Hand-over note after the visit to a maker of small vacuum coating and furnace equipment.

They need a pneumatic right-angle vacuum valve to isolate the pump from the chamber. The controller switches it open or shut, about 100 cycles a day. We expect 2,000 a year.

**Fits into:**
- Both ports are KF25 to ISO 2861, at 90 degrees, with faces 50 mm from the crossing of their axes. The pipework exists.
- Plant air is filtered, 5 to 6 bar, in 8 mm plastic tube.
- The controller output is 24 V DC, 5 W at most.
- Room in the cabinet is 250 x 110 x 150 mm, air lines included. Mass is 2.5 kg at most, because the pipe carries it.

**Must do:**
- Hold a chamber at 1e-7 mbar. Gases are air, nitrogen and argon.
- Pass at least 8 l/s of air in molecular flow when open.
- Open with either side, or both, under vacuum.
- Go shut by itself if power or air fails, and stay shut with 1 bar across it in either direction.
- Complete either movement within 0.5 s.
- Stand a 100 °C bake. Electrical parts and air lines may come off first.
- Let a fitter renew the vacuum seals without breaking the pipe joints.
- Show us whether a returned valve has been opened.

It works indoors at 10 to 40 °C, in dry air.

We are a typical vacuum hardware firm. We have CNC milling and turning, sheet metal work, TIG and laser welding, polishing and a clean assembly room. Outside suppliers give us castings, forgings, extrusions, mouldings, springs, stamped parts, plating, seals and standard pneumatics.

---

**What the forces have to do**

Two cases size the valve. It must open on 5 bar with vacuum on both sides, and it must shut with no air at all. The second case needs a spring, and the first must then beat that spring. Gas load matters too, because the stem's seal has atmosphere on one side and vacuum on the other.

**Keeping the stem's motion out of the vacuum**

A sliding O-ring on the stem is short and cheap, but every stroke carries air and grease past it. At 1e-7 mbar and 100 cycles a day I choose a welded 316L bellows, 42 mm outside and 27 mm inside. Its 40 folds share the 14 mm stroke, 0.35 mm each. It is 36 mm long when free, 41.5 mm shut and 27.5 mm open, so it works to both sides of its free length. Its inside breathes to the room through a slot in the bonnet.

Its mean diameter of 34.5 mm gives 935 mm², so atmosphere pushes the poppet towards the seat with 94 N when the body is pumped.

**Bore and stroke for 8 l/s**

Taken as a 100 mm pipe, a 22 mm bore passes 12.1 x 2.2³ / 10 = 12.9 l/s, or about 10 l/s with the entry loss. A 20 mm bore would drop to about 7.6 l/s.

The poppet closes the axial port. A lift of 5.5 mm would already match the bore's area at the seat, but the poppet would still stand in front of nearly all of the side port. With 14 mm its face stops 2 mm from the side port's axis and uncovers 9 mm of that bore. The rest of the gas passes round the poppet and bellows in the 53 mm body.

**Shutting without air, opening on 5 bar**

The spring is 25 mm outside, of 2.8 mm wire, and gives about 230 N shut and 295 N open. Open, it is 51.6 mm long against 14.5 x 2.8 = 40.6 mm solid. It sits inside the bellows and pushes the poppet directly. Behind the piston it would lengthen the barrel by some 36 mm and load the rear cover whenever the valve is taken apart.

At full stroke the piston must overcome 295 N of spring, about 8 N of bellows and 94 N of vacuum, 397 N in all. A 40 mm bore with a 12 mm rod gives 1,144 mm² x 0.5 MPa = 572 N. A 32 mm bore would give 346 N and fail.

A single-acting cylinder would leave all closing to the spring, and squeezing the seat ring takes an estimated 150 to 190 N. Doubling the spring for a safe margin would need about 690 N to open, more than the piston has. So the cylinder is double-acting. Air adds 628 N of closing thrust at 5 bar, and the spring is the reserve.

The piston has 1.5 mm of travel left when shut, so its thrust reaches the seat. A 1.4 mm orifice at each end of the cylinder slows the landing.

**A seat ring that stops on metal**

The poppet carries a 23.6 x 2.65 mm FKM ring in a dovetail 2.1 mm deep. The ring is squeezed 0.55 mm, or 21%, and then the poppet's face lands on the seat. After its lips are rounded, the mouth is about 2.5 mm wide, narrower than the cord. The inner lip is a separate pressed-in retainer, so the floor is turned from an open recess. Small holes vent the trapped corners.

**A body welded from turned pieces**

A body milled from solid would start as a block of about 90 x 91 x 82 mm, or 5.3 kg, most of it turned to chips. A casting needs tooling, and a pore in a 2 mm wall is a leak. I weld four turned 304 pieces: tube, seat port, side port and body flange.

The side port stands on two ledges milled in the tube's hole, which set its leg before welding. The seat stands 2 mm above the floor and is skimmed after welding, through the open flange. The body is then electropolished.

**Everything that wears comes out backwards**

Four M5 screws join bonnet and body flange, entered from the body's side. Undoing them releases cylinder, bellows and poppet as one insert, and the body stays in the line. The joint seals with a 53 x 3 mm ring in a recess 2.3 mm deep, squeezed 23% to metal contact. Both discs are 82 mm across, so a destructible label bridges the seam.

**The air cylinder**

The barrel is a 52 mm square 6063 extrusion with a ridge for the ports. At 2,000 a year it uses about 150 m of section, sawn, bored, honed and anodised. Piston and covers are turned from 6061 bar. The stem is 304, ground and hard chromed.

The pilot valve's two M4 screws sit 14 mm below the barrel's centre, where the wall is 11.7 mm thick instead of 6 mm. Four M5 x 70 screws hold the barrel. At 6 bar, air and spring load each with (754 + 230) / 4 = 246 N.

**Bought parts**

These are the 5/2 solenoid valve (24 V, 3 W, spring return), push-in fittings, 8 mm polyurethane tube, silencers, O-rings, guide bush, guide band, circlip, spring pin, fasteners, labels and dust cap. With the coil off, the solenoid valve feeds the closing side.

**Order of assembly**

1. Weld the body, skim its seat and seal face, polish and clean.
2. Press the retainer and lock the stem into the poppet. Weld the bellows to poppet and bonnet, and leak test.
3. Drop in the spring, press the front cover down on it, fit the piston and tighten its nut to 5 N m. A key in the stem's end keeps the bellows from twisting. Cover bellows and seals, drill across through nut and stem, and drive in the spring pin.
4. Add barrel, rear cover and circlip.
5. Fit both vacuum rings and bolt the insert into the body.
6. Mount the pilot valve, fittings and tubes, test, then label and cap.

**Check against the brief**

- KF25 ports, 90 degrees, 50 mm: met.
- Room: met by the valve and its own two tubes, about 205 x 94 x 134 mm. Missed by the supply tube, which leaves downwards and cannot bend in the 16 mm left. An elbow fitting must turn it backwards; whether that clears the silencer within the 16 mm, and where the closing line's check valve goes, are to be worked out.
- Mass: met, about 2 kg.
- 1e-7 mbar: to be tested with helium. Air, nitrogen and argon: met; they do not attack 304, 316L or FKM.
- 8 l/s: to be tested. The estimate is about 10 l/s, before the loss round the poppet, which still covers more than half of the side port's bore. That loss must be worked out before release.
- Air supply and 8 mm tube: met. Electrical supply: met, 3 W.
- Opens under vacuum: met, with 175 N spare at full stroke on 5 bar, before an estimated 25 N of seal drag.
- Shuts without power: met, by air and spring together.
- Shuts without air: to be tested on a line that vents, missed behind a closed one. About 200 N reaches the ring after drag, against the 150 to 190 N it needs. This is the thinnest margin, and as drawn it needs a supply line that vents when it fails. Behind a closed line the piston would draw a vacuum that holds it back with up to 126 N, which leaves 74 N. A check valve on the closing line must let room air in behind the piston; it must open at 0.05 bar or less, which takes 6 of the 10 N left above 190 N, and it belongs in the test. A spring only 2% weak, by tolerance or by settling in the bake, loses the other 4 N. So a stronger spring must be worked out, within the 150 N that opening has spare after drag.
- Stays shut with 1 bar across: met on forces. With the axial port at atmosphere, 54 N lifts the poppet and 94 N on the bellows holds it. The other way round, the gas presses it shut.
- 0.5 s: to be tested; the estimate is under 0.3 s.
- 100 °C bake: met for metals and seals. The nylon ring in the piston nut sets the limit, at 120 °C. The labels, which stay on, are to be tested.
- 100 cycles a day: bellows life is to be tested.
- Seals renewed in the line: met once the pilot valve is off. The insert draws out 57 mm backwards, which then takes 232 mm of the 250 mm length; with the pilot valve on it would take 262 mm. The pilot valve's screws need the cabinet open on that side.
- Signs of opening: met, by two labels. The one on the vacuum joint would let the air cylinder be opened without cutting it. So a second label crosses the barrel's rear end as a strip, over the circlip and one screw head, with its sides open so that air seeping past the rear O-ring can't lift it. It hangs free over the recess, where a careless finger can tear it too.
- 10 to 40 °C: met; the valve is rated 5 to 50 °C.

I accept one weak spot. There is no thermal break, so pilot valve, fittings and tubes must come off before a bake. A second stays open: only the side port has a dust cap, so the axial port's face can be scratched in transit and needs a cap too.

A third I don't accept. Removing the piston nut frees about 50 mm of spring preload and needs a press; without one, parts can fly at the fitter. So a 2 mm spring pin through nut and stem keeps a spanner from undoing it, and the stem's two O-rings can be renewed only in our works.

The model that follows has neither the check valve, the stronger spring, the supply tube's elbow nor the second cap yet. The check valve and the spring hold up its release, as does the loss round the poppet; the elbow and the cap must be in before the first delivery.

design.py (build123d, millimetres) builds the pieces and their assembly, and ends with product, the parts list, where each made piece names the folder of its shop programs. Its other words: bodies: what moves as one, the first standing still; joins: how the copies of a body hold; joints: a tree, each at 0 in the pose drawn; loose: taken away before the rest moves; flexible: thin and springy; stops: copies that meet at the end of a range; springs: their two ends; cables: drawn only; order: each copy with the way it comes from, and how far; show: about six seconds of the product at work; stands: false if it is held, hung or bolted down; mounted: what a wall, door or bench holds; part_of: the larger machine; yearly: how many are made in a year; spec: the ratings, loads, sizes and flows of such a product; harnesses: wires and cables with their ends, holds and runs, cut to length. Part 1 of 2:

FILE: design.py
"""Pneumatic KF25 right-angle vacuum valve: bellows-sealed, double-acting, shut by a spring if the air fails. Drawn shut."""
from math import cos, radians, sin, tan

from build123d import *


STEEL, LOW_CARBON, POLISHED = "stainless steel 304", "stainless steel 316L", "polished stainless steel"
ALUMINIUM, EXTRUDED, RUBBER = "aluminium 6061-T6", "aluminium 6063-T6", "rubber FKM"

# Vacuum ports: ISO 2861 KF25, both alike, with the standard leg of an angle valve
KF_D, KF_RIM, KF_TAPER, KF_RECESS, KF_DEEP = 40, 3, 15, 26.2, 2.5
LEG, HUB_D, HUB_L, NECK_D = 50, 28, 14, 25
PORT_BORE = 22
FOOT_D, BLEND_R = 28, 2.5
LEDGE_SPAN, LEDGE_TOP, LEDGE_PLAY = 26, 27.5, 0.3  # the side port stands on two ledges in its hole
EDGE, LEAD_IN, LEAD_ANGLE = 0.3, 1.5, 20  # broken edges; lead-ins for seals
SLIP, WELD_GAP = 0.1, 0.1  # play of spigots, on the diameter

# Body and bonnet
BODY_D, BODY_L, BODY_END, BODY_R = 57, 48, 21, 2
BODY_BORE, FLOOR_T, FLOOR_STEP, SEAT_D, SEAT_H = 53, 3, 0.8, 36, 2
DISC_D, FLANGE_T, BONNET_T, FLANGE_R, BONNET_R, SEAM = 82, 12.5, 12, 1, 1.5, 0.5
SOCKET_DEEP, SPIGOT_D, SPIGOT_L = 4, 52.6, 4
BONNET_RING, RING_RECESS_D, RING_RECESS_DEEP = (53, 3), 61, 2.3
BOLT_CIRCLE, BOLT_START, BOLT_COUNT, BOLT_L, BOLT_SINK = 69, 35, 4, 16, 5.5
M5, M5_PITCH, M5_CLEAR, M5_SINK_D = 5, 0.8, 5.5, 9.5
BONNET_BORE, VENT_W, VENT_DEEP, VENT_END = 26, 3, 4, 30

# Poppet, bellows, spring and stem
STROKE = 14
POPPET_D, POPPET_T, POPPET_L, POPPET_BOSS, POPPET_TAP = 33, 7, 32, 18.8, 15.5
SEAT_RING, DOVETAIL_MOUTH, DOVETAIL_DEEP, DOVETAIL_ANGLE, DOVETAIL_LIP_R, DOVETAIL_ROOT_R = (23.6, 2.65), 2.2, 2.1, 66, 0.25, 0.4
RETAINER_T, RETAINER_H, RETAINER_L, PEG_D, PEG_TIGHT, PEG_SHOULDER, PEG_HOLE = 1.5, 2, 7, 6, 0.04, 10, 8
BLEED_D, BLEED_DROP, RETAINER_VENT, BLEED_AT = 1, 1.5, 2, 8
BELLOWS_D, BELLOWS_BORE, COLLAR_H, COLLAR_NECK, LIP_T = 42, 27, 3, 39, 0.8
BELLOWS_PLY, BELLOWS_FOLDS, BELLOWS_FREE = 0.15, 40, 36  # free near mid-stroke
SPRING_D, SPRING_WIRE, SPRING_COILS, SPRING_FREE = 25, 2.8, 12.5, 116  # 230 N shut, 295 N open
STEM_D, STEM_PLAY, M8, M8_PITCH = 12, 0.05, 8, 1.25
STUD_FRONT, STUD_REAR, JOURNAL_D, JOURNAL_L, RELIEF_D, RELIEF_W = 12, 24, 9, 9, 6.2, 2.5
UNDERCUT_D, UNDERCUT_W, KEY_AF, KEY_DEEP, KEY_HOLE, KEY_HOLE_DEEP = 8.5, 1.6, 4, 4, 4.1, 5.5
NUT_PIN_D, NUT_PIN_BORE, NUT_PIN_L, NUT_PIN_AT = 2, 1.2, 12, 3.4  # across the flats of the piston's nut, clear of the key's hole

# Air cylinder
BARREL_W, BARREL_L, BARREL_CORNER, BARREL_R = 52, 73, 2.5, 0.4
RIDGE_W, RIDGE_TOP, RIDGE_CORNER = 20, 31, 2.5
RIB_W, FLUTE_W, FLUTE_DEEP = 3, 10, 1
AIR_PORTS = (10.5, 65)  # from the bonnet: rod side, rear
G18, G18_PITCH = 9.73, 0.907  # 1/8 inch pipe thread; the taper of fittings and silencers is drawn parallel
AIR_TAP, AIR_DEEP = (8.8, 10.8), (10.2, 12.8)  # ISO 7-1 Rp 1/8, blind, with at least 7.4 of full thread
ORIFICE_D, ORIFICE_AT = 1.4, (AIR_PORTS[0], 62)  # throttles: the poppet lands softly and the bellows doesn't surge
BORE, BORE_L, CORE_BORE, FRONT_COVER_T, REAR_D, REAR_COVER_T = 40, 57, 29, 5.5, 32, 5
HONED_L, RUN_OUT_D, RUN_OUT_W = 53.5, 41, 3
CLIP_T, CLIP_GROOVE, CLIP_SLOT, CLIP_EDGE = 1.2, 33.7, 1.3, 2.6  # DIN 472 32
TIE_SQUARE, TIE_L, TIE_SINK, TIE_TAP = 40, 70, 8.5, 8.5
FRONT_RING, REAR_RING, STEM_RING, THIN_GROOVE_W, THIN_GROOVE_DEEP = (37, 1.5), (29, 1.5), (8.5, 1.5), 2, 1.15
PISTON_RING, ROD_RING, GROOVE_W, GROOVE_DEEP = (35.5, 2.5), (12, 2.5), 3.15, 2.2
BRIM_D, BRIM_T, NIP, POCKET_D, POCKET_DEEP = 47, 2, 0.1, 25.6, 5
GUIDE_D, GUIDE_L, BUSH_D, BUSH_L, ROD_HOLE = 32, 21.5, 14, 10, 12.3
PISTON_D, PISTON_T, LAND, OVERTRAVEL = 39.6, 12, 1.6, 1.5
BAND_BORE, BAND_W, BAND_PLAY = 37, 4, 0.08
POST_D, POST_BORE, POST_DEEP, BUMPER_BORE, BUMPER_T, BUMPER_SEAT = 27, 17, 14, 20, 3, 2

# Solenoid pilot valve, about the middle of its block
BLOCK_L, BLOCK_H, PILOT_AT, PILOT_DROP, OUTLETS, EXHAUSTS = 50.5, 35, 37, 2, 19, 33
MOUNT_SPAN, MOUNT_DROP, MOUNT_D, MOUNT_PITCH, MOUNT_L = 16, 12, 4, 0.7, 30
BLOCK_W, ENDS_W, PILOT_PORT_DEEP, PILOT_VENT, MOUNT_CLEAR, MOUNT_TAP = 22, 21.5, 9, 2.5, 4.3, 7.9
WASHER_D, WASHER_BORE, WASHER_T = 7, 4.1, 1.2
NOTCH_X, NOTCH_Y, NOTCH_D, NOTCH_DEEP, SPARE_HOLE = 19, 8.5, 7, 3, 3.3
END_CAP_L, HOUSING_L, PLATE_T, ENDS_H = 7, 22, 2.5, 34
CAP_SCREW_D, CAP_SCREW_Y, CAP_SCREW_Z, CAP_SCREW_SEAT, CAP_NOTCH_D = 3, 7.5, 12.5, 3.5, 8
COIL_L, COIL_H, COIL_DROP, PAD_L, PAD_H, GROMMET_D, GROMMET_H = 27, 29, 1, 18, 3.5, 9.5, 8.5
COIL_NUT_AF, COIL_NUT_T, CORE_D = 17, 5, 8
BUTTON_D, BUTTON_H, BUTTON_AT, BUTTON_DEEP, BUTTON_TRAVEL = 4.5, 4, 15.5, 6, 2

# Fittings, silencers and tubes
TUBE_D, FITTING_AF, FITTING_HEX, FITTING_D, FITTING_TOP, FITTING_H = 8, 14, 10.5, 13.5, 12.5, 15
FITTING_THREAD, FITTING_PROUD, OUTLET_PROUD = 8, 1.5, 0.6
SLEEVE_D, SLEEVE_H, RELEASE_L, RELEASE_W, RELEASE_T, RELEASE_NECK, RELEASE_TOP = 11.5, 1.5, 14.2, 12, 2, 9.6, 19
AIRWAY, TUBE_STOP, SLEEVE_DEEP, RELEASE_BARB = 5, 3, 4, 10.4
SILENCER_AF, SILENCER_HEX, SILENCER_H, SILENCER_THREAD, SILENCER_PROUD = 13, 4.5, 6.5, 8, 2.5
TWIST_R, TWIST_D = 4, 1.3

# Dust cap and tamper label
CAP_D, CAP_WALL, CAP_RISE, CAP_SKIRT = 42, 1, 3.5, 4.5
CAP_LEDGE, CAP_BEAD, CAP_DRAFT = 0.6, 0.3, 1
LABEL_W, LABEL_START, LABEL_ARC = 12, 145, 75
LABEL_T = 0.08
STRIP_L, STRIP_AT, STRIP_TURN = 54, 3.5, 45  # the cylinder's label: off centre, towards the screw that it covers

# Places along the stem's axis, from the crossing of the ports
AXIS_Z = DISC_D / 2
KF_BACK = KF_RIM + (KF_D - HUB_D) / 2 * tan(radians(KF_TAPER))
LEAD_RISE = LEAD_IN * tan(radians(LEAD_ANGLE))
DOVETAIL_D = sum(SEAT_RING)
DOVETAIL_FLOOR = DOVETAIL_MOUTH + 2 * DOVETAIL_DEEP / tan(radians(DOVETAIL_ANGLE))
X_FLOOR = BODY_END - FLOOR_T
X_SEAT = X_FLOOR - SEAT_H
X_JOINT = BODY_END - BODY_L - FLANGE_T
X_TUBE = X_JOINT + FLANGE_T - SOCKET_DEEP
X_BARREL = X_JOINT - BONNET_T - NIP  # the barrel clamps the front cover's brim in the bonnet
X_REAR = X_BARREL - BARREL_L
X_BELLOWS = X_JOINT + SPIGOT_L + COLLAR_H
X_STEM = X_SEAT - POPPET_L
X_PISTON = X_BARREL - GUIDE_L - OVERTRAVEL
X_SPRING = X_BARREL - POCKET_DEEP
REAR_SEAT = CLIP_EDGE + CLIP_SLOT + REAR_COVER_T
X_COVER = X_REAR + CLIP_EDGE + CLIP_T + REAR_COVER_T
BELLOWS_L = X_SEAT - POPPET_T - X_BELLOWS
STEM_L = X_STEM - X_PISTON
SPRING_L = X_SEAT - POPPET_T - X_SPRING
POST_L = X_PISTON - PISTON_T - STROKE - BUMPER_T - X_COVER
PILOT = Vector(X_BARREL - PILOT_AT, -(BARREL_W + BLOCK_W) / 2, AXIS_Z - PILOT_DROP)
COIL_END = -BLOCK_L / 2 - HOUSING_L - PLATE_T - COIL_L

BOLTS = [p.position for p in PolarLocations(BOLT_CIRCLE / 2, BOLT_COUNT, BOLT_START)]
TIES = [p.position for p in GridLocations(TIE_SQUARE, TIE_SQUARE, 2, 2)]
MOUNTS = [Vector(-BARREL_W / 2, -PILOT_DROP - MOUNT_DROP, side * MOUNT_SPAN / 2 - PILOT_AT) for side in (-1, 1)]
UP, CUT = (Align.CENTER, Align.CENTER, Align.MIN), Mode.SUBTRACT


def disc(d, z, length, mode=Mode.ADD):
    """A round step on the z axis, from z over a signed length."""
    with Locations((0, 0, z + length / 2)):
        Cylinder(d / 2, abs(length), mode=mode)


def groove(root_d, z, width):
    """A groove all round the outside, from z over a signed width."""
    with Locations((0, 0, min(z, z + width))):
        add(ring(DISC_D, root_d, abs(width)), mode=CUT)


def rims(piece, *places):
    """The circular edges at these (diameter, z)."""
    return [e for e in piece.edges().filter_by(GeomType.CIRCLE) for d, z in places
            if abs(2 * e.radius - d) < 0.01 and (e.arc_center - Vector(0, 0, z)).length < 0.01]


def lead_in(d, z, inward):
    """A cone at the mouth of a bore that a seal enters."""
    with Locations(Plane((0, 0, z), z_dir=(0, 0, inward))):
        Cone(d / 2 + LEAD_RISE, d / 2, LEAD_IN, align=UP, mode=CUT)


def seal_land(d, z, length):
    """A round step from z up, which begins with a cone for the seal that is pushed onto it."""
    with Locations((0, 0, z)):
        Cone(d / 2 - LEAD_RISE, d / 2, LEAD_IN, align=UP)
    disc(d, z + LEAD_IN, length - LEAD_IN)


def ring(outside, inside, length):
    with BuildPart() as piece:
        disc(outside, 0, length)
        disc(inside, 0, length, CUT)
    return piece.part


def hexagon(across_flats, height):
    """A hexagon with its corners turned off at both ends."""
    corners = across_flats / cos(radians(30))
    with BuildPart() as piece:
        disc(corners - 0.4, 0, height)
        chamfer(piece.edges().filter_by(GeomType.CIRCLE), (corners - across_flats) / 2)
        with BuildSketch():
            RegularPolygon(across_flats / 2, 6, major_radius=False)
        extrude(amount=height, mode=Mode.INTERSECT)
    return piece.part


def kf_flange():
    """KF25 flange on its hub, facing +z one leg from the origin."""
    with BuildPart() as flange:
        with BuildSketch(Plane.XZ):
            Polygon((0, LEG - HUB_L), (HUB_D / 2, LEG - HUB_L), (HUB_D / 2, LEG - KF_BACK),
                    (KF_D / 2, LEG - KF_RIM), (KF_D / 2, LEG), (0, LEG), align=None)
        revolve(axis=Axis.Z)
        disc(KF_RECESS, LEG, -KF_DEEP, CUT)
        chamfer(rims(flange, (KF_D, LEG)), EDGE)
    return flange.part


def make_body_tube():
    with BuildPart() as tube:
        disc(BODY_D, X_TUBE, X_FLOOR - X_TUBE)
        disc(BODY_BORE, X_TUBE, X_FLOOR - X_TUBE, CUT)
        with BuildSketch(Plane.ZX):
            Circle(FOOT_D / 2)
            Rectangle(LEDGE_SPAN, BODY_D, mode=Mode.INTERSECT)
        extrude(amount=BODY_D, mode=CUT)
        with Locations(Plane.ZX):
            disc(FOOT_D, LEDGE_TOP, BODY_D, CUT)
    return tube.part


def make_seat_port():
    with BuildPart() as port:
        add(kf_flange())
        disc(NECK_D, BODY_END, LEG - HUB_L - BODY_END)
        disc(BODY_D, X_FLOOR, FLOOR_T)
        fillet(rims(port, (BODY_D, BODY_END)), BODY_R)
        disc(BODY_BORE - WELD_GAP, X_FLOOR, -FLOOR_STEP)  # centres the tube and melts into the weld
        disc(SEAT_D, X_FLOOR, -SEAT_H)
        disc(PORT_BORE, 0, LEG, CUT)
    return port.part


def make_side_port():
    """Its foot is a patch of the body's wall, blended into the neck; the body's axis is x."""
    with BuildPart() as port:
        Cylinder(BODY_D / 2, BODY_L, rotation=(0, 90, 0))
        disc(NECK_D, 0, LEG - HUB_L)
        fillet(port.edges().filter_by(GeomType.BSPLINE), BLEND_R)
        disc(FOOT_D - WELD_GAP, 0, LEG, Mode.INTERSECT)
        Cylinder(BODY_BORE / 2, BODY_L, rotation=(0, 90, 0), mode=CUT)
        with GridLocations(LEDGE_SPAN - LEDGE_PLAY + FOOT_D, 0, 2, 1):  # shoulders set the leg, hold the port square and melt into the weld
            Box(FOOT_D, FOOT_D, LEDGE_TOP, align=UP, mode=CUT)
        add(kf_flange())
        disc(PORT_BORE, 0, LEG, CUT)
    return port.part


def make_body_flange():
    with BuildPart() as flange:
        disc(DISC_D, 0, FLANGE_T)
        fillet(rims(flange, (DISC_D, FLANGE_T)), FLANGE_R)
        chamfer(rims(flange, (DISC_D, 0)), SEAM)
        disc(BODY_BORE, 0, FLANGE_T, CUT)
        disc(RING_RECESS_D, 0, RING_RECESS_DEEP, CUT)
        disc(BODY_D + WELD_GAP, FLANGE_T, -SOCKET_DEEP, CUT)  # takes the tube
        with Locations(*BOLTS):
            disc(M5_CLEAR, 0, FLANGE_T, CUT)
            disc(M5_SINK_D, FLANGE_T, -BOLT_SINK, CUT)
    return flange.part


def make_bonnet():
    with BuildPart() as bonnet:
        disc(DISC_D, 0, -BONNET_T)
        fillet(rims(bonnet, (DISC_D, -BONNET_T)), BONNET_R)
        disc(SPIGOT_D, 0, SPIGOT_L)
        chamfer(rims(bonnet, (DISC_D, 0), (SPIGOT_D, SPIGOT_L)), SEAM)
        disc(COLLAR_NECK, SPIGOT_L, COLLAR_H)
        disc(BELLOWS_D, SPIGOT_L + COLLAR_H, -LIP_T)  # weld lip
        disc(BONNET_BORE, -BONNET_T, BONNET_T + SPIGOT_L + COLLAR_H, CUT)
        disc(BRIM_D, -BONNET_T, BRIM_T - NIP, CUT)
        with Locations(*BOLTS):
            disc(M5, 0, -BONNET_T, CUT)
        with Locations(*TIES):
            disc(M5, -BONNET_T, TIE_TAP, CUT)
        with BuildSketch(Plane.XY.offset(-BONNET_T)):  # the bellows breathes through this slot, under the barrel
            with Locations((0, -VENT_END / 2)):
                SlotCenterToCenter(VENT_END, VENT_W, rotation=90)
        extrude(amount=VENT_DEEP, mode=CUT)
    return bonnet.part


def dovetail_section():
    """The seat ring's groove, in radius and height, with rounded lips and corners."""
    with BuildSketch() as section:
        with Locations((DOVETAIL_D / 2, 0)):
            Trapezoid(DOVETAIL_FLOOR, DOVETAIL_DEEP, DOVETAIL_ANGLE, align=(Align.CENTER, Align.MAX))
            Rectangle(DOVETAIL_FLOOR, SEAM, align=(Align.CENTER, Align.MIN))
        fillet(section.vertices().group_by(Axis.Y)[1].sort_by(Axis.X)[1:3], DOVETAIL_LIP_R)
        fillet(section.vertices().group_by(Axis.Y)[0], DOVETAIL_ROOT_R)
    return section.sketch


def make_poppet():
    with BuildPart() as poppet:
        disc(POPPET_D, 0, -POPPET_T)
        disc(BELLOWS_D, -POPPET_T, LIP_T)  # weld lip
        disc(POPPET_BOSS, 0, -POPPET_L)  # keeps the spring off the bellows
        chamfer(rims(poppet, (POPPET_D, 0), (POPPET_BOSS, -POPPET_L)), SEAM)
        disc(M8, -POPPET_L, POPPET_TAP, CUT)
        revolve(Plane.XZ * dovetail_section(), Axis.Z, mode=CUT)
        disc(DOVETAIL_D, 0, -DOVETAIL_DEEP, CUT)
        disc(PEG_D, 0, -PEG_HOLE, CUT)
        with Locations(Plane((DOVETAIL_D / 2, 0, -BLEED_DROP), z_dir=(1, 0, 0))):  # vents the groove's outer corner
            disc(BLEED_D, 0, POPPET_D, CUT)
    return poppet.part


def make_ring_retainer():
    # The dovetail's inner lip is a piece of its own, so that the groove's floor is turned in one pass
    with BuildPart() as retainer:
        disc(DOVETAIL_D, 0, -RETAINER_T)
        revolve(Plane.XZ * dovetail_section(), Axis.Z, mode=CUT)
        disc(PEG_SHOULDER, 0, -RETAINER_H)
        disc(PEG_D + PEG_TIGHT, 0, -RETAINER_L)
        chamfer(rims(retainer, (PEG_D + PEG_TIGHT, -RETAINER_L)), EDGE)
        with Locations((0, 0), (BLEED_AT, 0)):  # vent the peg's hole and the groove's inner corner
            Hole(RETAINER_VENT / 2)
    return retainer.part


def make_bellows():
    return ring(BELLOWS_D, BELLOWS_BORE, BELLOWS_L)  # the envelope of its welded folds


def make_stem():
    """The piston's shoulder is z = 0, the poppet's is at +z."""
    with BuildPart() as stem:
        seal_land(STEM_D - STEM_PLAY, 0, STEM_L)
        seal_land(JOURNAL_D - STEM_PLAY, -JOURNAL_L, JOURNAL_L)
        disc(M8, STEM_L, STUD_FRONT)  # goes into the poppet with thread locker
        disc(M8, -JOURNAL_L, JOURNAL_L - STUD_REAR)
        chamfer(rims(stem, (M8, STEM_L + STUD_FRONT), (M8, -STUD_REAR)), (M8 - RELIEF_D) / 2)
        groove(RELIEF_D, STEM_L, RELIEF_W)
        groove(RELIEF_D, -JOURNAL_L, -RELIEF_W)
        groove(UNDERCUT_D, 0, -UNDERCUT_W)
        with Locations((0, 0, -PISTON_T - NUT_PIN_AT)):  # drilled together with the nut, once that is tight
            Cylinder(NUT_PIN_D / 2, STEM_D, rotation=(90, 0, 0), mode=CUT)
        disc(KEY_HOLE, -STUD_REAR, KEY_HOLE_DEEP, CUT)
        with BuildSketch(Plane.XY.offset(-STUD_REAR)):  # a hexagon key holds the stem against its nut, so the bellows isn't twisted
            RegularPolygon(KEY_AF / 2, 6, major_radius=False)
        extrude(amount=KEY_DEEP, mode=CUT)
    return stem.part


def barrel_section():
    """The outline of the extrusion: a square with a ridge for the ports and twin flutes in the other sides."""
    with BuildSketch() as section:
        Rectangle(BARREL_W, BARREL_W)
        chamfer(section.vertices(), BARREL_CORNER)
        Rectangle(RIDGE_W, RIDGE_TOP, align=(Align.CENTER, Align.MIN))
        chamfer(section.vertices().group_by(Axis.Y)[-1], RIDGE_CORNER)
        with PolarLocations(BARREL_W / 2, 3, 180, 270):
            with GridLocations(0, RIB_W + FLUTE_W, 1, 2):
                Rectangle(2 * FLUTE_DEEP, FLUTE_W, mode=CUT)
        fillet(section.vertices(), BARREL_R)
    return section.sketch


def make_barrel():
    with BuildPart() as barrel:
        extrude(barrel_section(), BARREL_L, dir=(0, 0, -1))
        disc(CORE_BORE, 0, -BARREL_L, CUT)
        disc(BORE, 0, -BORE_L, CUT)
        disc(RUN_OUT_D, -HONED_L, -RUN_OUT_W, CUT)  # run-out for the hone
        disc(REAR_D, -BARREL_L, REAR_SEAT, CUT)
        for mouth in ((BORE, 0, -1), (REAR_D, -BARREL_L, 1)):
            lead_in(*mouth)
        disc(CLIP_GROOVE, CLIP_EDGE - BARREL_L, CLIP_SLOT, CUT)
        chamfer(rims(barrel, (REAR_D, CLIP_EDGE + CLIP_SLOT - BARREL_L)), SEAM)  # the rear cover's O-ring passes this edge
        with Locations(*TIES):
            disc(M5_CLEAR, 0, -BARREL_L, CUT)
            disc(M5_SINK_D, -BARREL_L, TIE_SINK, CUT)
        for port, tapped, deep, orifice in zip(AIR_PORTS, AIR_TAP, AIR_DEEP, ORIFICE_AT):
            with Locations(Plane((0, RIDGE_TOP, -port), z_dir=(0, -1, 0))):
                disc(G18, 0, tapped, CUT)
                disc(round(G18 - G18_PITCH, 1), 0, deep, CUT)
            with Locations(Plane((0, RIDGE_TOP, -orifice), z_dir=(0, -1, 0))):
                disc(ORIFICE_D, 0, RIDGE_TOP, CUT)
        with Locations(*[Plane(p, z_dir=(1, 0, 0)) for p in MOUNTS]):
            disc(MOUNT_D, 0, MOUNT_TAP, CUT)
    return barrel.part


def make_front_cover():
    with BuildPart() as cover:
        disc(BORE - SLIP, 0, -FRONT_COVER_T)
        disc(BRIM_D - SLIP, 0, BRIM_T)  # centres the cylinder on the bonnet
        disc(GUIDE_D, 0, -GUIDE_L)
        groove(BORE - 2 * THIN_GROOVE_DEEP, LAND - FRONT_COVER_T, THIN_GROOVE_W)
        disc(POCKET_D, BRIM_T, -BRIM_T - POCKET_DEEP, CUT)  # seats the spring
        disc(ROD_HOLE, 0, -GUIDE_L, CUT)
        disc(BUSH_D, -POCKET_DEEP, -BUSH_L, CUT)
        disc(STEM_D + 2 * GROOVE_DEEP, LAND - GUIDE_L, GROOVE_W, CUT)
        chamfer(rims(cover, (BRIM_D - SLIP, BRIM_T), (POCKET_D, BRIM_T), (BUSH_D, -POCKET_DEEP), (BORE - SLIP, -FRONT_COVER_T), (GUIDE_D, -GUIDE_L)), EDGE)
    return cover.part


def make_piston():
    with BuildPart() as piston:
        disc(PISTON_D, 0, -PISTON_T)
        groove(BORE - 2 * GROOVE_DEEP, -LAND, -GROOVE_W)
        groove(BAND_BORE, LAND - PISTON_T, BAND_W)
        disc(JOURNAL_D, 0, -PISTON_T, CUT)
        disc(JOURNAL_D + 2 * THIN_GROOVE_DEEP, -PISTON_T / 2, THIN_GROOVE_W, CUT)
        chamfer(rims(piston, (PISTON_D, 0), (PISTON_D, -PISTON_T)), EDGE)
    return piston.part


def make_rear_cover():
    with BuildPart() as cover:
        disc(REAR_D - SLIP, 0, -REAR_COVER_T)
        groove(REAR_D - 2 * THIN_GROOVE_DEEP, -LAND, -THIN_GROOVE_W)
        disc(POST_D, 0, POST_L)  # ends the stroke
        disc(BUMPER_BORE - SLIP, POST_L, BUMPER_SEAT)
        disc(POST_BORE, POST_L + BUMPER_SEAT, -POST_DEEP, CUT)  # room for the piston's nut
        chamfer(rims(cover, (REAR_D - SLIP, 0), (REAR_D - SLIP, -REAR_COVER_T)), EDGE)
    return cover.part


def make_bumper():
    return ring(POST_D, BUMPER_BORE, BUMPER_T)


def make_spring():
    """It lies in the air inside the bellows; poppet, stem, piston and front cover cage it when the valve is taken apart."""
    return ring(SPRING_D, SPRING_D - 2 * SPRING_WIRE, SPRING_L)  # the envelope of its coils


# Bought: dust cap and tamper labels
def make_dust_cap():
    """Fits a KF25 flange: a ledge rests on the edge of its face at z = 0, a bead snaps behind its rim."""
    rim, lean = KF_D / 2, tan(radians(CAP_DRAFT))
    with BuildPart() as cap:
        with BuildSketch(Plane.XZ) as section:
            Polygon((0, CAP_RISE), (0, CAP_RISE - CAP_WALL), (rim - CAP_LEDGE - CAP_RISE * lean, CAP_RISE - CAP_WALL),
                    (rim - CAP_LEDGE, 0), (rim, 0), (rim + KF_RIM * lean, -KF_RIM), (rim - CAP_BEAD, -KF_RIM - CAP_BEAD),
                    (rim + KF_RIM * lean, -CAP_SKIRT), (CAP_D / 2 + CAP_SKIRT * lean, -CAP_SKIRT),
                    (CAP_D / 2 - CAP_RISE * lean, CAP_RISE), align=None)
            fillet(section.vertices().group_by(Axis.Y)[-2].sort_by(Axis.X)[-1], CAP_WALL / 2)
            fillet(section.vertices().group_by(Axis.Y)[-1].sort_by(Axis.X)[-1], 1.5 * CAP_WALL)
        revolve(axis=Axis.Z)
    return cap.part


def make_label():
    with BuildPart() as label:
        with BuildSketch(Plane.XZ):
            with Locations(((DISC_D + LABEL_T) / 2, 0)):
                Rectangle(LABEL_T, LABEL_W)
        revolve(axis=Axis.Z, revolution_arc=LABEL_ARC)
    return label.part


def make_cylinder_label():
    """The same label, laid flat across the barrel's rear end."""
    with BuildPart() as label:
        Box(STRIP_L, LABEL_W, LABEL_T, align=UP)
    return label.part


# Bought: the solenoid pilot valve
def make_pilot_block():
    with BuildPart() as block:
        Box(BLOCK_L, BLOCK_W, BLOCK_H)
        fillet(block.edges().filter_by(Axis.X), 1)
        with GridLocations(OUTLETS, 0, 2, 1):
            disc(G18, BLOCK_H / 2, -PILOT_PORT_DEEP, CUT)
        with GridLocations(EXHAUSTS / 2, 0, 3, 1):
            disc(G18, -BLOCK_H / 2, PILOT_PORT_DEEP, CUT)
        with Locations((-NOTCH_X, -NOTCH_Y), (NOTCH_X, NOTCH_Y)):  # spare holes, for mounting on a manifold
            disc(NOTCH_D, BLOCK_H / 2, -NOTCH_DEEP, CUT)
            Hole(SPARE_HOLE / 2)
        with Locations(Plane.XZ * Pos(0, -MOUNT_DROP)):
            with GridLocations(MOUNT_SPAN, 0, 2, 1):
                Hole(MOUNT_CLEAR / 2)
    return block.part


def make_pilot_housing():
    with BuildPart() as housing:
        with BuildSketch(Plane.YZ.offset(-BLOCK_L / 2)):
            RectangleRounded(ENDS_W, ENDS_H, 1)
        extrude(amount=-HOUSING_L)
        with Locations((-BLOCK_L / 2 - BUTTON_AT, 0)):
            disc(BUTTON_D + 0.1, ENDS_H / 2, -BUTTON_DEEP - BUTTON_TRAVEL, CUT)
    return housing.part


def make_override_button():
    with BuildPart() as button:
        disc(BUTTON_D, -BUTTON_DEEP, BUTTON_DEEP + BUTTON_H)
        chamfer(rims(button, (BUTTON_D, BUTTON_H)), SEAM)
        with Locations((0, 0, BUTTON_H)):
            Box(0.8, BUTTON_D, 2, mode=CUT)
    return button.part


CAP_SCREWS = [Plane.YZ.offset(BLOCK_L / 2 + CAP_SCREW_SEAT) * Pos(side * CAP_SCREW_Y, side * CAP_SCREW_Z) for side in (-1, 1)]


def make_pilot_end_cap():
    with BuildPart() as cap:
        with BuildSketch(Plane.YZ.offset(BLOCK_L / 2)):
            RectangleRounded(ENDS_W, ENDS_H, 1)
        extrude(amount=END_CAP_L)
        with Locations(*CAP_SCREWS):
            disc(CAP_NOTCH_D, 0, END_CAP_L, CUT)
            disc(CAP_SCREW_D, 0, -CAP_SCREW_SEAT, CUT)
    return cap.part


def make_pilot_cap_screw():
    with BuildPart() as screw:
        disc(6, 0, 3.2)
        fillet(rims(screw, (6, 3.2)), 1.5)
        groove(4.5, 0.8, 0.2)  # between head and captive washer
        disc(CAP_SCREW_D, 0, -CAP_SCREW_SEAT)
        with Locations((0, 0, 3.2)):
            with PolarLocations(0, 2, 0, 180):
                Box(3, 0.7, 3, mode=CUT)
    return screw.part


def make_coil_plate():
    with BuildPart() as plate:
        with BuildSketch(Plane.YZ.offset(COIL_END + COIL_L)):
            RectangleRounded(ENDS_W, ENDS_H, 2)
        extrude(amount=PLATE_T)
    return plate.part


def make_coil():
    with BuildPart() as coil:
        with Locations((COIL_L / 2, 0)):
            Box(COIL_L, ENDS_W, COIL_H)
        fillet(coil.edges().filter_by(Axis.X), 1)
        with BuildSketch(Plane.XY.offset(COIL_H / 2)):
            with Locations((PAD_L / 2, 0)):
                RectangleRounded(PAD_L, ENDS_W - 2.5, 1)
        extrude(amount=PAD_H, taper=10)
        with Locations((PAD_L / 2, 0)):
            disc(GROMMET_D, COIL_H / 2 + PAD_H, GROMMET_H)
        fillet(coil.edges().sort_by(Axis.Z)[-1], 0.8)
    return coil.part


def make_coil_nut():
    with BuildPart() as nut:
        add(hexagon(COIL_NUT_AF, COIL_NUT_T))
        disc(CORE_D, COIL_NUT_T, -SEAM, CUT)  # end of the fixed core, with the pilot's vent
        disc(PILOT_VENT, 0, COIL_NUT_T, CUT)
    return nut.part


# Bought: fittings, fasteners and seals
def make_fitting_body():
    with BuildPart() as body:
        add(hexagon(FITTING_AF, FITTING_HEX))
        with Locations((0, 0, FITTING_HEX)):
            Cone(FITTING_D / 2, FITTING_TOP / 2, FITTING_H - FITTING_HEX, align=UP)
        fillet(rims(body, (FITTING_TOP, FITTING_H)), 0.4)
        disc(G18, 0, -FITTING_THREAD)
        chamfer(rims(body, (G18, -FITTING_THREAD)), SEAM)
        disc(AIRWAY, -FITTING_THREAD, FITTING_H, CUT)
        disc(TUBE_D + 0.2, TUBE_STOP, FITTING_H, CUT)
        disc(SLEEVE_D, FITTING_H, -SLEEVE_DEEP, CUT)
    return body.part


def make_fitting_sleeve():
    with BuildPart() as sleeve:
        disc(SLEEVE_D, FITTING_H - SLEEVE_DEEP, SLEEVE_DEEP + SLEEVE_H)
        disc(RELEASE_NECK, 0, RELEASE_TOP, CUT)
        disc(RELEASE_BARB, FITTING_H - SLEEVE_DEEP, SLEEVE_H, CUT)
    return sleeve.part


def make_fitting_collar():
    with BuildPart() as collar:
        with BuildSketch(Plane.XY.offset(RELEASE_TOP)):
            SlotOverall(RELEASE_L, RELEASE_W)
        extrude(amount=-RELEASE_T)
        fillet(collar.edges().filter_by(Plane.XY), 0.6)
        disc(RELEASE_NECK, RELEASE_TOP, FITTING_H - SLEEVE_DEEP - RELEASE_TOP)
        disc(RELEASE_BARB, FITTING_H - SLEEVE_DEEP, SLEEVE_H)
        disc(TUBE_D + 0.2, 0, RELEASE_TOP, CUT)
    return collar.part


def make_silencer():
    with BuildPart() as silencer:
        add(hexagon(SILENCER_AF, SILENCER_HEX))
        disc(SILENCER_AF - 1, 0, SILENCER_H)  # rim, rolled over the sintered disc
        fillet(rims(silencer, (SILENCER_AF - 1, SILENCER_H)), 1)
        disc(G18 - 1, SILENCER_H, -SEAM, CUT)
        disc(G18, 0, -SILENCER_THREAD)
        disc(AIRWAY, -SILENCER_THREAD, SILENCER_THREAD + TUBE_STOP, CUT)
    return silencer.part


def make_cap_screw(d, length):
    """ISO 4762."""
    head, key = {4: (7, 3), 5: (8.5, 4)}[d]
    with BuildPart() as screw:
        disc(head, 0, d)
        disc(d, 0, -length)
        chamfer(rims(screw, (head, d), (d, -length)), d / 10)
        with BuildSketch(Plane.XY.offset(d)):
            RegularPolygon(key / 2, 6, major_radius=False)
        extrude(amount=-0.55 * d, mode=CUT)
    return screw.part


def make_lock_washer():
    """DIN 7980 M4, pressed flat."""
    with BuildPart() as washer:
        add(ring(WASHER_D, WASHER_BORE, WASHER_T))
        with Locations((WASHER_D / 2, 0)):
            Box(WASHER_D, 0.4, 4 * WASHER_T, mode=CUT)
    return washer.part


def make_lock_nut():
    """ISO 7040 M8."""
    with BuildPart() as nut:
        add(hexagon(13, 6.8))
        disc(12.2, 0, 9.2)
        chamfer(rims(nut, (12.2, 9.2)), 0.9)
        Hole(M8 / 2)
        with Locations((0, 0, NUT_PIN_AT)):  # drilled for its pin
            Cylinder(NUT_PIN_D / 2, 2 * M8, rotation=(90, 0, 0), mode=CUT)
    return nut.part


def make_nut_pin():
    """ISO 8752 2 x 12, slotted."""
    with BuildPart() as pin:
        add(ring(NUT_PIN_D, NUT_PIN_BORE, NUT_PIN_L))
        with Locations((NUT_PIN_D / 2, 0)):
            Box(NUT_PIN_D, 0.2, 3 * NUT_PIN_L, mode=CUT)
    return pin.part


def make_circlip():
    """DIN 472 32 x 1.2."""
    with BuildPart() as clip:
        with BuildSketch():
            Circle(CLIP_GROOVE / 2)
            with Locations((0, -0.7)):
                Circle(14.35, mode=CUT)
            with Locations((-5.5, -12.9), (5.5, -12.9)):  # lugs for the pliers
                Circle(2.6)
                Circle(1.25, mode=CUT)
            Rectangle(6.4, CLIP_GROOVE, align=(Align.CENTER, Align.MAX), mode=CUT)
        extrude(amount=CLIP_T)
    return clip.part


def make_o_ring(bore, cord):
    with BuildPart() as seal:
        Torus((bore + cord) / 2, cord / 2)
    return seal.part


def make_guide_bush():
    return ring(BUSH_D, STEM_D, BUSH_L)


def make_guide_band():
    with BuildPart() as band:
        add(ring(BORE - BAND_PLAY, BAND_BORE, BAND_W - 0.2))
        with Locations((BORE / 2, 0)):
            Box(BORE / 2, 1, 2 * BAND_W, mode=CUT)
    return band.part


def on_axis(x):
    """A piece's z along the stem, its y upward."""
    return Pos(x, 0, AXIS_Z) * Plane.YZ.location

# Rod side and rear of the cylinder, outlets 4 and 2, supply
FITTINGS = [*[Pos(X_BARREL - s, 0, AXIS_Z + RIDGE_TOP + FITTING_PROUD) for s in AIR_PORTS],
            *[Pos(PILOT + (side * OUTLETS / 2, 0, BLOCK_H / 2 + OUTLET_PROUD)) for side in (-1, 1)],
            Pos(PILOT - (0, 0, BLOCK_H / 2 + FITTING_PROUD)) * Rot(180, 0, 0)]
SILENCERS = [Pos(PILOT + (side * EXHAUSTS / 2, 0, -BLOCK_H / 2 - SILENCER_PROUD)) * Rot(180, 0, 0) for side in (-1, 1)]
MOUNTINGS = [on_axis(X_BARREL) * Pos(p - (BLOCK_W, 0, 0)) * Rot(0, -90, 0) for p in MOUNTS]
COIL = PILOT + (COIL_END, 0, -COIL_DROP)
GROMMET = COIL + (PAD_L / 2, 0, COIL_H / 2 + PAD_H + GROMMET_H)
BUTTON = PILOT + (-BLOCK_L / 2 - BUTTON_AT, 0, ENDS_H / 2)
HANK = GROMMET + (22, 9, 9.5)
# The coil's leads pass four times through their tie
HANK_PATH = [(-21.5, -9, -4.5), (-12, -5, -3.5), (-4, -1.5, -1.5), (4, -1.5, -1.5), (28, 4, 1.5), (35, 6, 5), (34, 6, 11), (27, 4, 11),
             (4, -1.5, 1.5), (-4, -1.5, 1.5), (-21, -2, 1), (-29, -2, -2), (-30, -1, -8), (-24, 0, -10), (-4, 1.5, -1.5), (4, 1.5, -1.5),
             (26, 9, 3.5), (33, 11, 7), (32, 11, 13), (25, 9, 13), (4, 1.5, 1.5), (-4, 1.5, 1.5), (-20, 4, -1), (-32, 5, -11)]
# Places and headings of the twist tie: a tail, two turns round the leads, a bight and the other tail
TWIST_PATH = [((-4, 6, -8), [1, 0, 1]),
              *[((TWIST_D * (a / 360 - 1), TWIST_R * cos(radians(a)), TWIST_R * sin(radians(a))), [0, -sin(radians(a)), cos(radians(a))]) for a in range(0, 721, 90)],
              ((3, 5.5, 4.5), [1, 1, 0]), ((5, 7, -8), [0, 0, -1])]

if __name__ == "__main__":
    assembly = Compound(children=[
        on_axis(0) * make_body_tube(),  # Body tube-1
        on_axis(0) * make_seat_port(),  # Seat port-1
        Pos(0, 0, AXIS_Z) * make_side_port(),  # Side port-1
        on_axis(X_JOINT) * make_body_flange(),  # Body flange-1
        on_axis(X_JOINT) * make_bonnet(),  # Bonnet-1
        on_axis(X_JOINT + RING_RECESS_DEEP / 2) * make_o_ring(*BONNET_RING),  # Bonnet O-ring-1
        *[on_axis(X_JOINT + FLANGE_T - BOLT_SINK) * Pos(p) * make_cap_screw(M5, BOLT_L) for p in BOLTS],  # Bonnet screw
        on_axis(X_BELLOWS) * make_bellows(),  # Bellows-1
        on_axis(X_SEAT) * make_poppet(),  # Poppet-1
        on_axis(X_SEAT - DOVETAIL_DEEP + RETAINER_H) * make_ring_retainer(),  # Ring retainer-1
        on_axis(X_SEAT - DOVETAIL_DEEP / 2) * make_o_ring(*SEAT_RING),  # Seat O-ring-1
        on_axis(X_PISTON) * make_stem(),  # Stem-1
        on_axis(X_BARREL) * make_barrel(),  # Barrel-1
        *[on_axis(X_REAR + TIE_SINK) * Pos(p) * Rot(180, 0, 0) * make_cap_screw(M5, TIE_L) for p in TIES],  # Barrel screw
        on_axis(X_BARREL) * make_front_cover(),  # Front cover-1
        on_axis(X_SPRING - BUSH_L) * make_guide_bush(),  # Guide bush-1
        on_axis(X_BARREL - GUIDE_L + LAND + GROOVE_W / 2) * make_o_ring(*ROD_RING),  # Rod O-ring-1
        on_axis(X_BARREL - FRONT_COVER_T + LAND + THIN_GROOVE_W / 2) * make_o_ring(*FRONT_RING),  # Cover O-ring-1
        on_axis(X_PISTON) * make_piston(),  # Piston-1
        on_axis(X_PISTON - LAND - GROOVE_W / 2) * make_o_ring(*PISTON_RING),  # Piston O-ring-1
        on_axis(X_PISTON - PISTON_T / 2 + THIN_GROOVE_W / 2) * make_o_ring(*STEM_RING),  # Stem O-ring-1
        on_axis(X_PISTON - PISTON_T + LAND + 0.1) * make_guide_band(),  # Guide band-1
        on_axis(X_PISTON - PISTON_T) * Rot(180, 0, 0) * make_lock_nut(),  # Piston nut-1
        Pos(X_PISTON - PISTON_T - NUT_PIN_AT, 0, AXIS_Z - NUT_PIN_L / 2) * make_nut_pin(),  # Nut pin-1
        on_axis(X_SPRING) * make_spring(),  # Closing spring-1
        on_axis(X_COVER) * make_rear_cover(),  # Rear cover-1
        on_axis(X_COVER - LAND - THIN_GROOVE_W / 2) * make_o_ring(*REAR_RING),  # Rear O-ring-1
        on_axis(X_COVER + POST_L) * make_bumper(),  # Bumper-1
        on_axis(X_REAR + CLIP_EDGE) * make_circlip(),  # Circlip-1
        Pos(PILOT) * make_pilot_block(),  # Pilot block-1
        Pos(PILOT) * make_pilot_housing(),  # Pilot housing-1
        Pos(PILOT) * make_pilot_end_cap(),  # Pilot end cap-1
        *[Pos(PILOT) * place * make_pilot_cap_screw() for place in CAP_SCREWS],  # Pilot cap screw
        Pos(PILOT) * make_coil_plate(),  # Coil plate-1
        Pos(COIL) * make_coil(),  # Coil-1
        Pos(COIL) * Rot(0, -90, 0) * Rot(0, 0, 10) * make_coil_nut(),  # Coil nut-1
        Pos(BUTTON) * make_override_button(),  # Override button-1
        *[place * make_lock_washer() for place in MOUNTINGS],  # Lock washer
        *[place * Pos(0, 0, WASHER_T) * make_cap_screw(MOUNT_D, MOUNT_L) for place in MOUNTINGS],  # Mounting screw
        *[place * make_fitting_body() for place in FITTINGS],  # Fitting body
        *[place * make_fitting_sleeve() for place in FITTINGS],  # Fitting sleeve
        *[place * make_fitting_collar() for place in FITTINGS],  # Fitting collar
        *[place * make_silencer() for place in SILENCERS],  # Silencer
        on_axis(X_JOINT) * Rot(0, 0, LABEL_START) * make_label(),  # Tamper label-1
        on_axis(X_REAR - LABEL_T) * Rot(0, 0, STRIP_TURN) * Pos(STRIP_AT, 0, 0) * make_cylinder_label(),  # Cylinder label-1
        Pos(0, 0, AXIS_Z + LEG) * make_dust_cap(),  # Dust cap-1
    ])


def axis_point(x):
    return [x, 0, AXIS_Z]


def made(folder, material, finish, **more):
    return {"folder": folder, "material": material, "finish": finish, **more}


def thread(male, d, pitch, start, length):
    return {"male": male, "d": d, "pitch": pitch, "from": Vector(start), "to": Vector(start) + (0, 0, length)}


def o_ring(size):
    return {"bought": "ORING {}x{}".format(*size), "material": RUBBER, "finish": "black rubber"}


def put(way, travel, *copies):
    return {"put": list(copies), "from": way, "travel": travel}


def copies(name, count):
    return [f"{name}-{n + 1}" for n in range(count)]


def air_tube(name, outlet, port, length, points):
    """A tube between two fittings, given by their numbers: pushed home in each body and gripped at its collar."""
    fittings = {"outlet": outlet, "port": port}
    ends = {end: {"on": f"Fitting body-{n}", "by": "fitting", "at": FITTINGS[n - 1].position + (0, 0, TUBE_STOP), "out": ABOVE} for end, n in fittings.items()}
    holds = {f"{end} grip": {"by": f"Fitting collar-{n}", "at": FITTINGS[n - 1].position + (0, 0, FITTING_H), "along": ABOVE} for end, n in fittings.items()}
    inside = FITTING_H - TUBE_STOP
    return {"name": name, "ends": ends, "holds": holds, "runs": [["outlet", inside, "outlet grip", length, *points, "port grip", inside, "port"]],
            "cables": [{"kind": "orange PU hose 8x5", "d": TUBE_D, "from": "outlet", "to": "port"}]}


FRONT, BACK, ABOVE, BELOW, NEAR = [1, 0, 0], [-1, 0, 0], [0, 0, 1], [0, 0, -1], [0, -1, 0]
PILOT_VALVE = "pneumatic solenoid valve 5/2, G1/8, 24 V DC 3 W, spring return, flying leads"
FITTING = "push-in pneumatic fitting R1/8 with thread sealant, 8 mm tube, straight, 10 bar"

product = {
    "name": "Pneumatic KF25 angle vacuum valve",
    "yearly": 2000,
    "pieces": {
        "Body tube": made("body_tube", STEEL, POLISHED),
        "Seat port": made("seat_port", STEEL, POLISHED),
        "Side port": made("side_port", STEEL, POLISHED),
        "Body flange": made("body_flange", STEEL, POLISHED),
        "Bonnet": made("bonnet", STEEL, POLISHED),
        "Bellows": made("bellows", LOW_CARBON, "stainless steel"),
        "Poppet": made("poppet", LOW_CARBON, "stainless steel", threads=[thread(False, M8, M8_PITCH, (0, 0, -POPPET_L), POPPET_TAP)]),
        "Ring retainer": made("ring_retainer", LOW_CARBON, "stainless steel"),
        "Stem": made("stem", STEEL, "chrome", threads=[thread(True, M8, M8_PITCH, (0, 0, STEM_L), STUD_FRONT),
                                                       thread(True, M8, M8_PITCH, (0, 0, -JOURNAL_L), JOURNAL_L - STUD_REAR)]),
        "Barrel": made("barrel", EXTRUDED, "anodised aluminium"),
        "Front cover": made("front_cover", ALUMINIUM, "aluminium"),
        "Piston": made("piston", ALUMINIUM, "aluminium"),
        "Rear cover": made("rear_cover", ALUMINIUM, "anodised aluminium"),
        "Bumper": made("bumper", RUBBER, "black rubber"),
        "Closing spring": made("closing_spring", "spring steel", "phosphated steel"),
        "Dust cap": {"bought": "push-on protective cap for a KF25 flange", "material": "LDPE", "finish": "#f0f0f0 plastic", "grams": 2, "flexible": True},
        "Tamper label": {"bought": "self-adhesive destructible label 54 x 12, 0.08 thick", "material": "acrylic", "finish": "white plastic", "grams": 0.1, "flexible": True},
        "Cylinder label": {"bought": "self-adhesive destructible label 54 x 12, 0.08 thick", "material": "acrylic", "finish": "white plastic", "grams": 0.1, "flexible": True},
        "Bonnet O-ring": o_ring(BONNET_RING),
        "Seat O-ring": o_ring(SEAT_RING),
        "Rod O-ring": o_ring(ROD_RING),
        "Cover O-ring": o_ring(FRONT_RING),
        "Rear O-ring": o_ring(REAR_RING),
        "Piston O-ring": o_ring(PISTON_RING),
        "Stem O-ring": o_ring(STEM_RING),
        "Bonnet screw": {"bought": f"ISO4762 M{M5}x{BOLT_L}", "finish": "stainless steel"},
        "Barrel screw": {"bought": f"ISO4762 M{M5}x{TIE_L}", "finish": "stainless steel"},
        "Mounting screw": {"bought": f"ISO4762 M{MOUNT_D}x{MOUNT_L}", "finish": "stainless steel"},
        "Lock washer": {"bought": "spring lock washer M4, DIN 7980, square section, 4.1 x 7 x 1.2", "material": "spring steel", "finish": "zinc steel", "grams": 0.2},
        "Piston nut": {"bought": "ISO7040 M8"},  # self-locking, tightened to 5 N m, then drilled and pinned
        "Nut pin": {"bought": "slotted spring pin ISO 8752 2 x 12", "material": "spring steel", "finish": "blackened steel", "grams": 0.2},
        "Circlip": {"bought": "bore circlip DIN 472 32 x 1.2, groove 33.7 x 1.3", "material": "spring steel", "finish": "blackened steel", "grams": 2, "flexible": True},
        "Guide bush": {"bought": "wrapped composite bush 12 x 14 x 10", "material": "mild steel strip with sintered bronze and PTFE lining", "finish": "tin-plated steel", "grams": 3},
        "Guide band": {"bought": "piston guide ring 40 x 37 x 3.8, slit", "material": "PTFE", "finish": "brown plastic", "grams": 1.5, "flexible": True},
        "Pilot block": {"bought": PILOT_VALVE, "material": "aluminium", "finish": "aluminium", "grams": 85, "threads": [
            *[thread(False, G18, G18_PITCH, (side * OUTLETS / 2, 0, BLOCK_H / 2), -PILOT_PORT_DEEP) for side in (-1, 1)],
            *[thread(False, G18, G18_PITCH, (side * EXHAUSTS / 2, 0, -BLOCK_H / 2), PILOT_PORT_DEEP) for side in (-1, 0, 1)]]},
        "Pilot housing": {"bought": PILOT_VALVE, "material": "PA6-GF30", "finish": "black plastic", "grams": 20},
        "Pilot end cap": {"bought": PILOT_VALVE, "material": "PA6-GF30", "finish": "black plastic", "grams": 5},
        "Pilot cap screw": {"bought": PILOT_VALVE, "material": "steel", "finish": "nickel", "grams": 1},
        "Coil plate": {"bought": PILOT_VALVE, "material": "steel", "finish": "zinc steel", "grams": 12},
        "Coil": {"bought": PILOT_VALVE, "material": "pa6 over copper", "finish": "#26262a plastic", "grams": 55},
        "Coil nut": {"bought": PILOT_VALVE, "material": "steel", "finish": "nickel", "grams": 8},
        "Override button": {"bought": PILOT_VALVE, "material": "steel", "finish": "nickel", "grams": 1},
        "Fitting body": {"bought": FITTING, "material": "brass", "finish": "brass", "grams": 14, "threads": [thread(True, G18, G18_PITCH, (0, 0, 0), -FITTING_THREAD)]},
        "Fitting sleeve": {"bought": FITTING, "material": "zinc", "finish": "zinc", "grams": 1},
        "Fitting collar": {"bought": FITTING, "material": "pom", "finish": "#5a6ee6 plastic", "grams": 0.4},
        "Silencer": {"bought": "flat exhaust silencer R1/8, sintered bronze in brass", "material": "brass", "finish": "brass", "grams": 7,
                     "threads": [thread(True, G18, G18_PITCH, (0, 0, 0), -SILENCER_THREAD)]},
    },
    "bodies": {
        "frame": ["Body tube-1"],
        "poppet": ["Poppet-1", "Ring retainer-1", "Seat O-ring-1", "Stem-1", "Piston-1", "Piston O-ring-1", "Stem O-ring-1", "Guide band-1", "Piston nut-1", "Nut pin-1"],
        "button": ["Override button-1"],
        "cap": ["Dust cap-1"],
    },
    "joins": [
        *[[piece, "Body tube-1", "weld"] for piece in ("Side port-1", "Body flange-1", "Seat port-1")],  # TIG under argon: the ports butt-welded through, the flange from inside
        ["Bellows-1", "Bonnet-1", "weld"],
        ["Ring retainer-1", "Poppet-1", "press"],
        ["Guide bush-1", "Front cover-1", "press"],
        ["Nut pin-1", "Piston nut-1", "press"],
        ["Nut pin-1", "Stem-1", "press"],
        *[[f"Fitting sleeve-{n}", f"Fitting body-{n}", "press"] for n in range(1, 6)],
        ["Stem-1", "Poppet-1", "glue"],  # permanent thread locker; the removable grade on bonnet, barrel and mounting screws is not listed
        ["Bumper-1", "Rear cover-1", "glue"],
        ["Tamper label-1", "Bonnet-1", "glue"],
        ["Tamper label-1", "Body flange-1", "glue"],
        ["Cylinder label-1", "Barrel-1", "glue"],
    ],
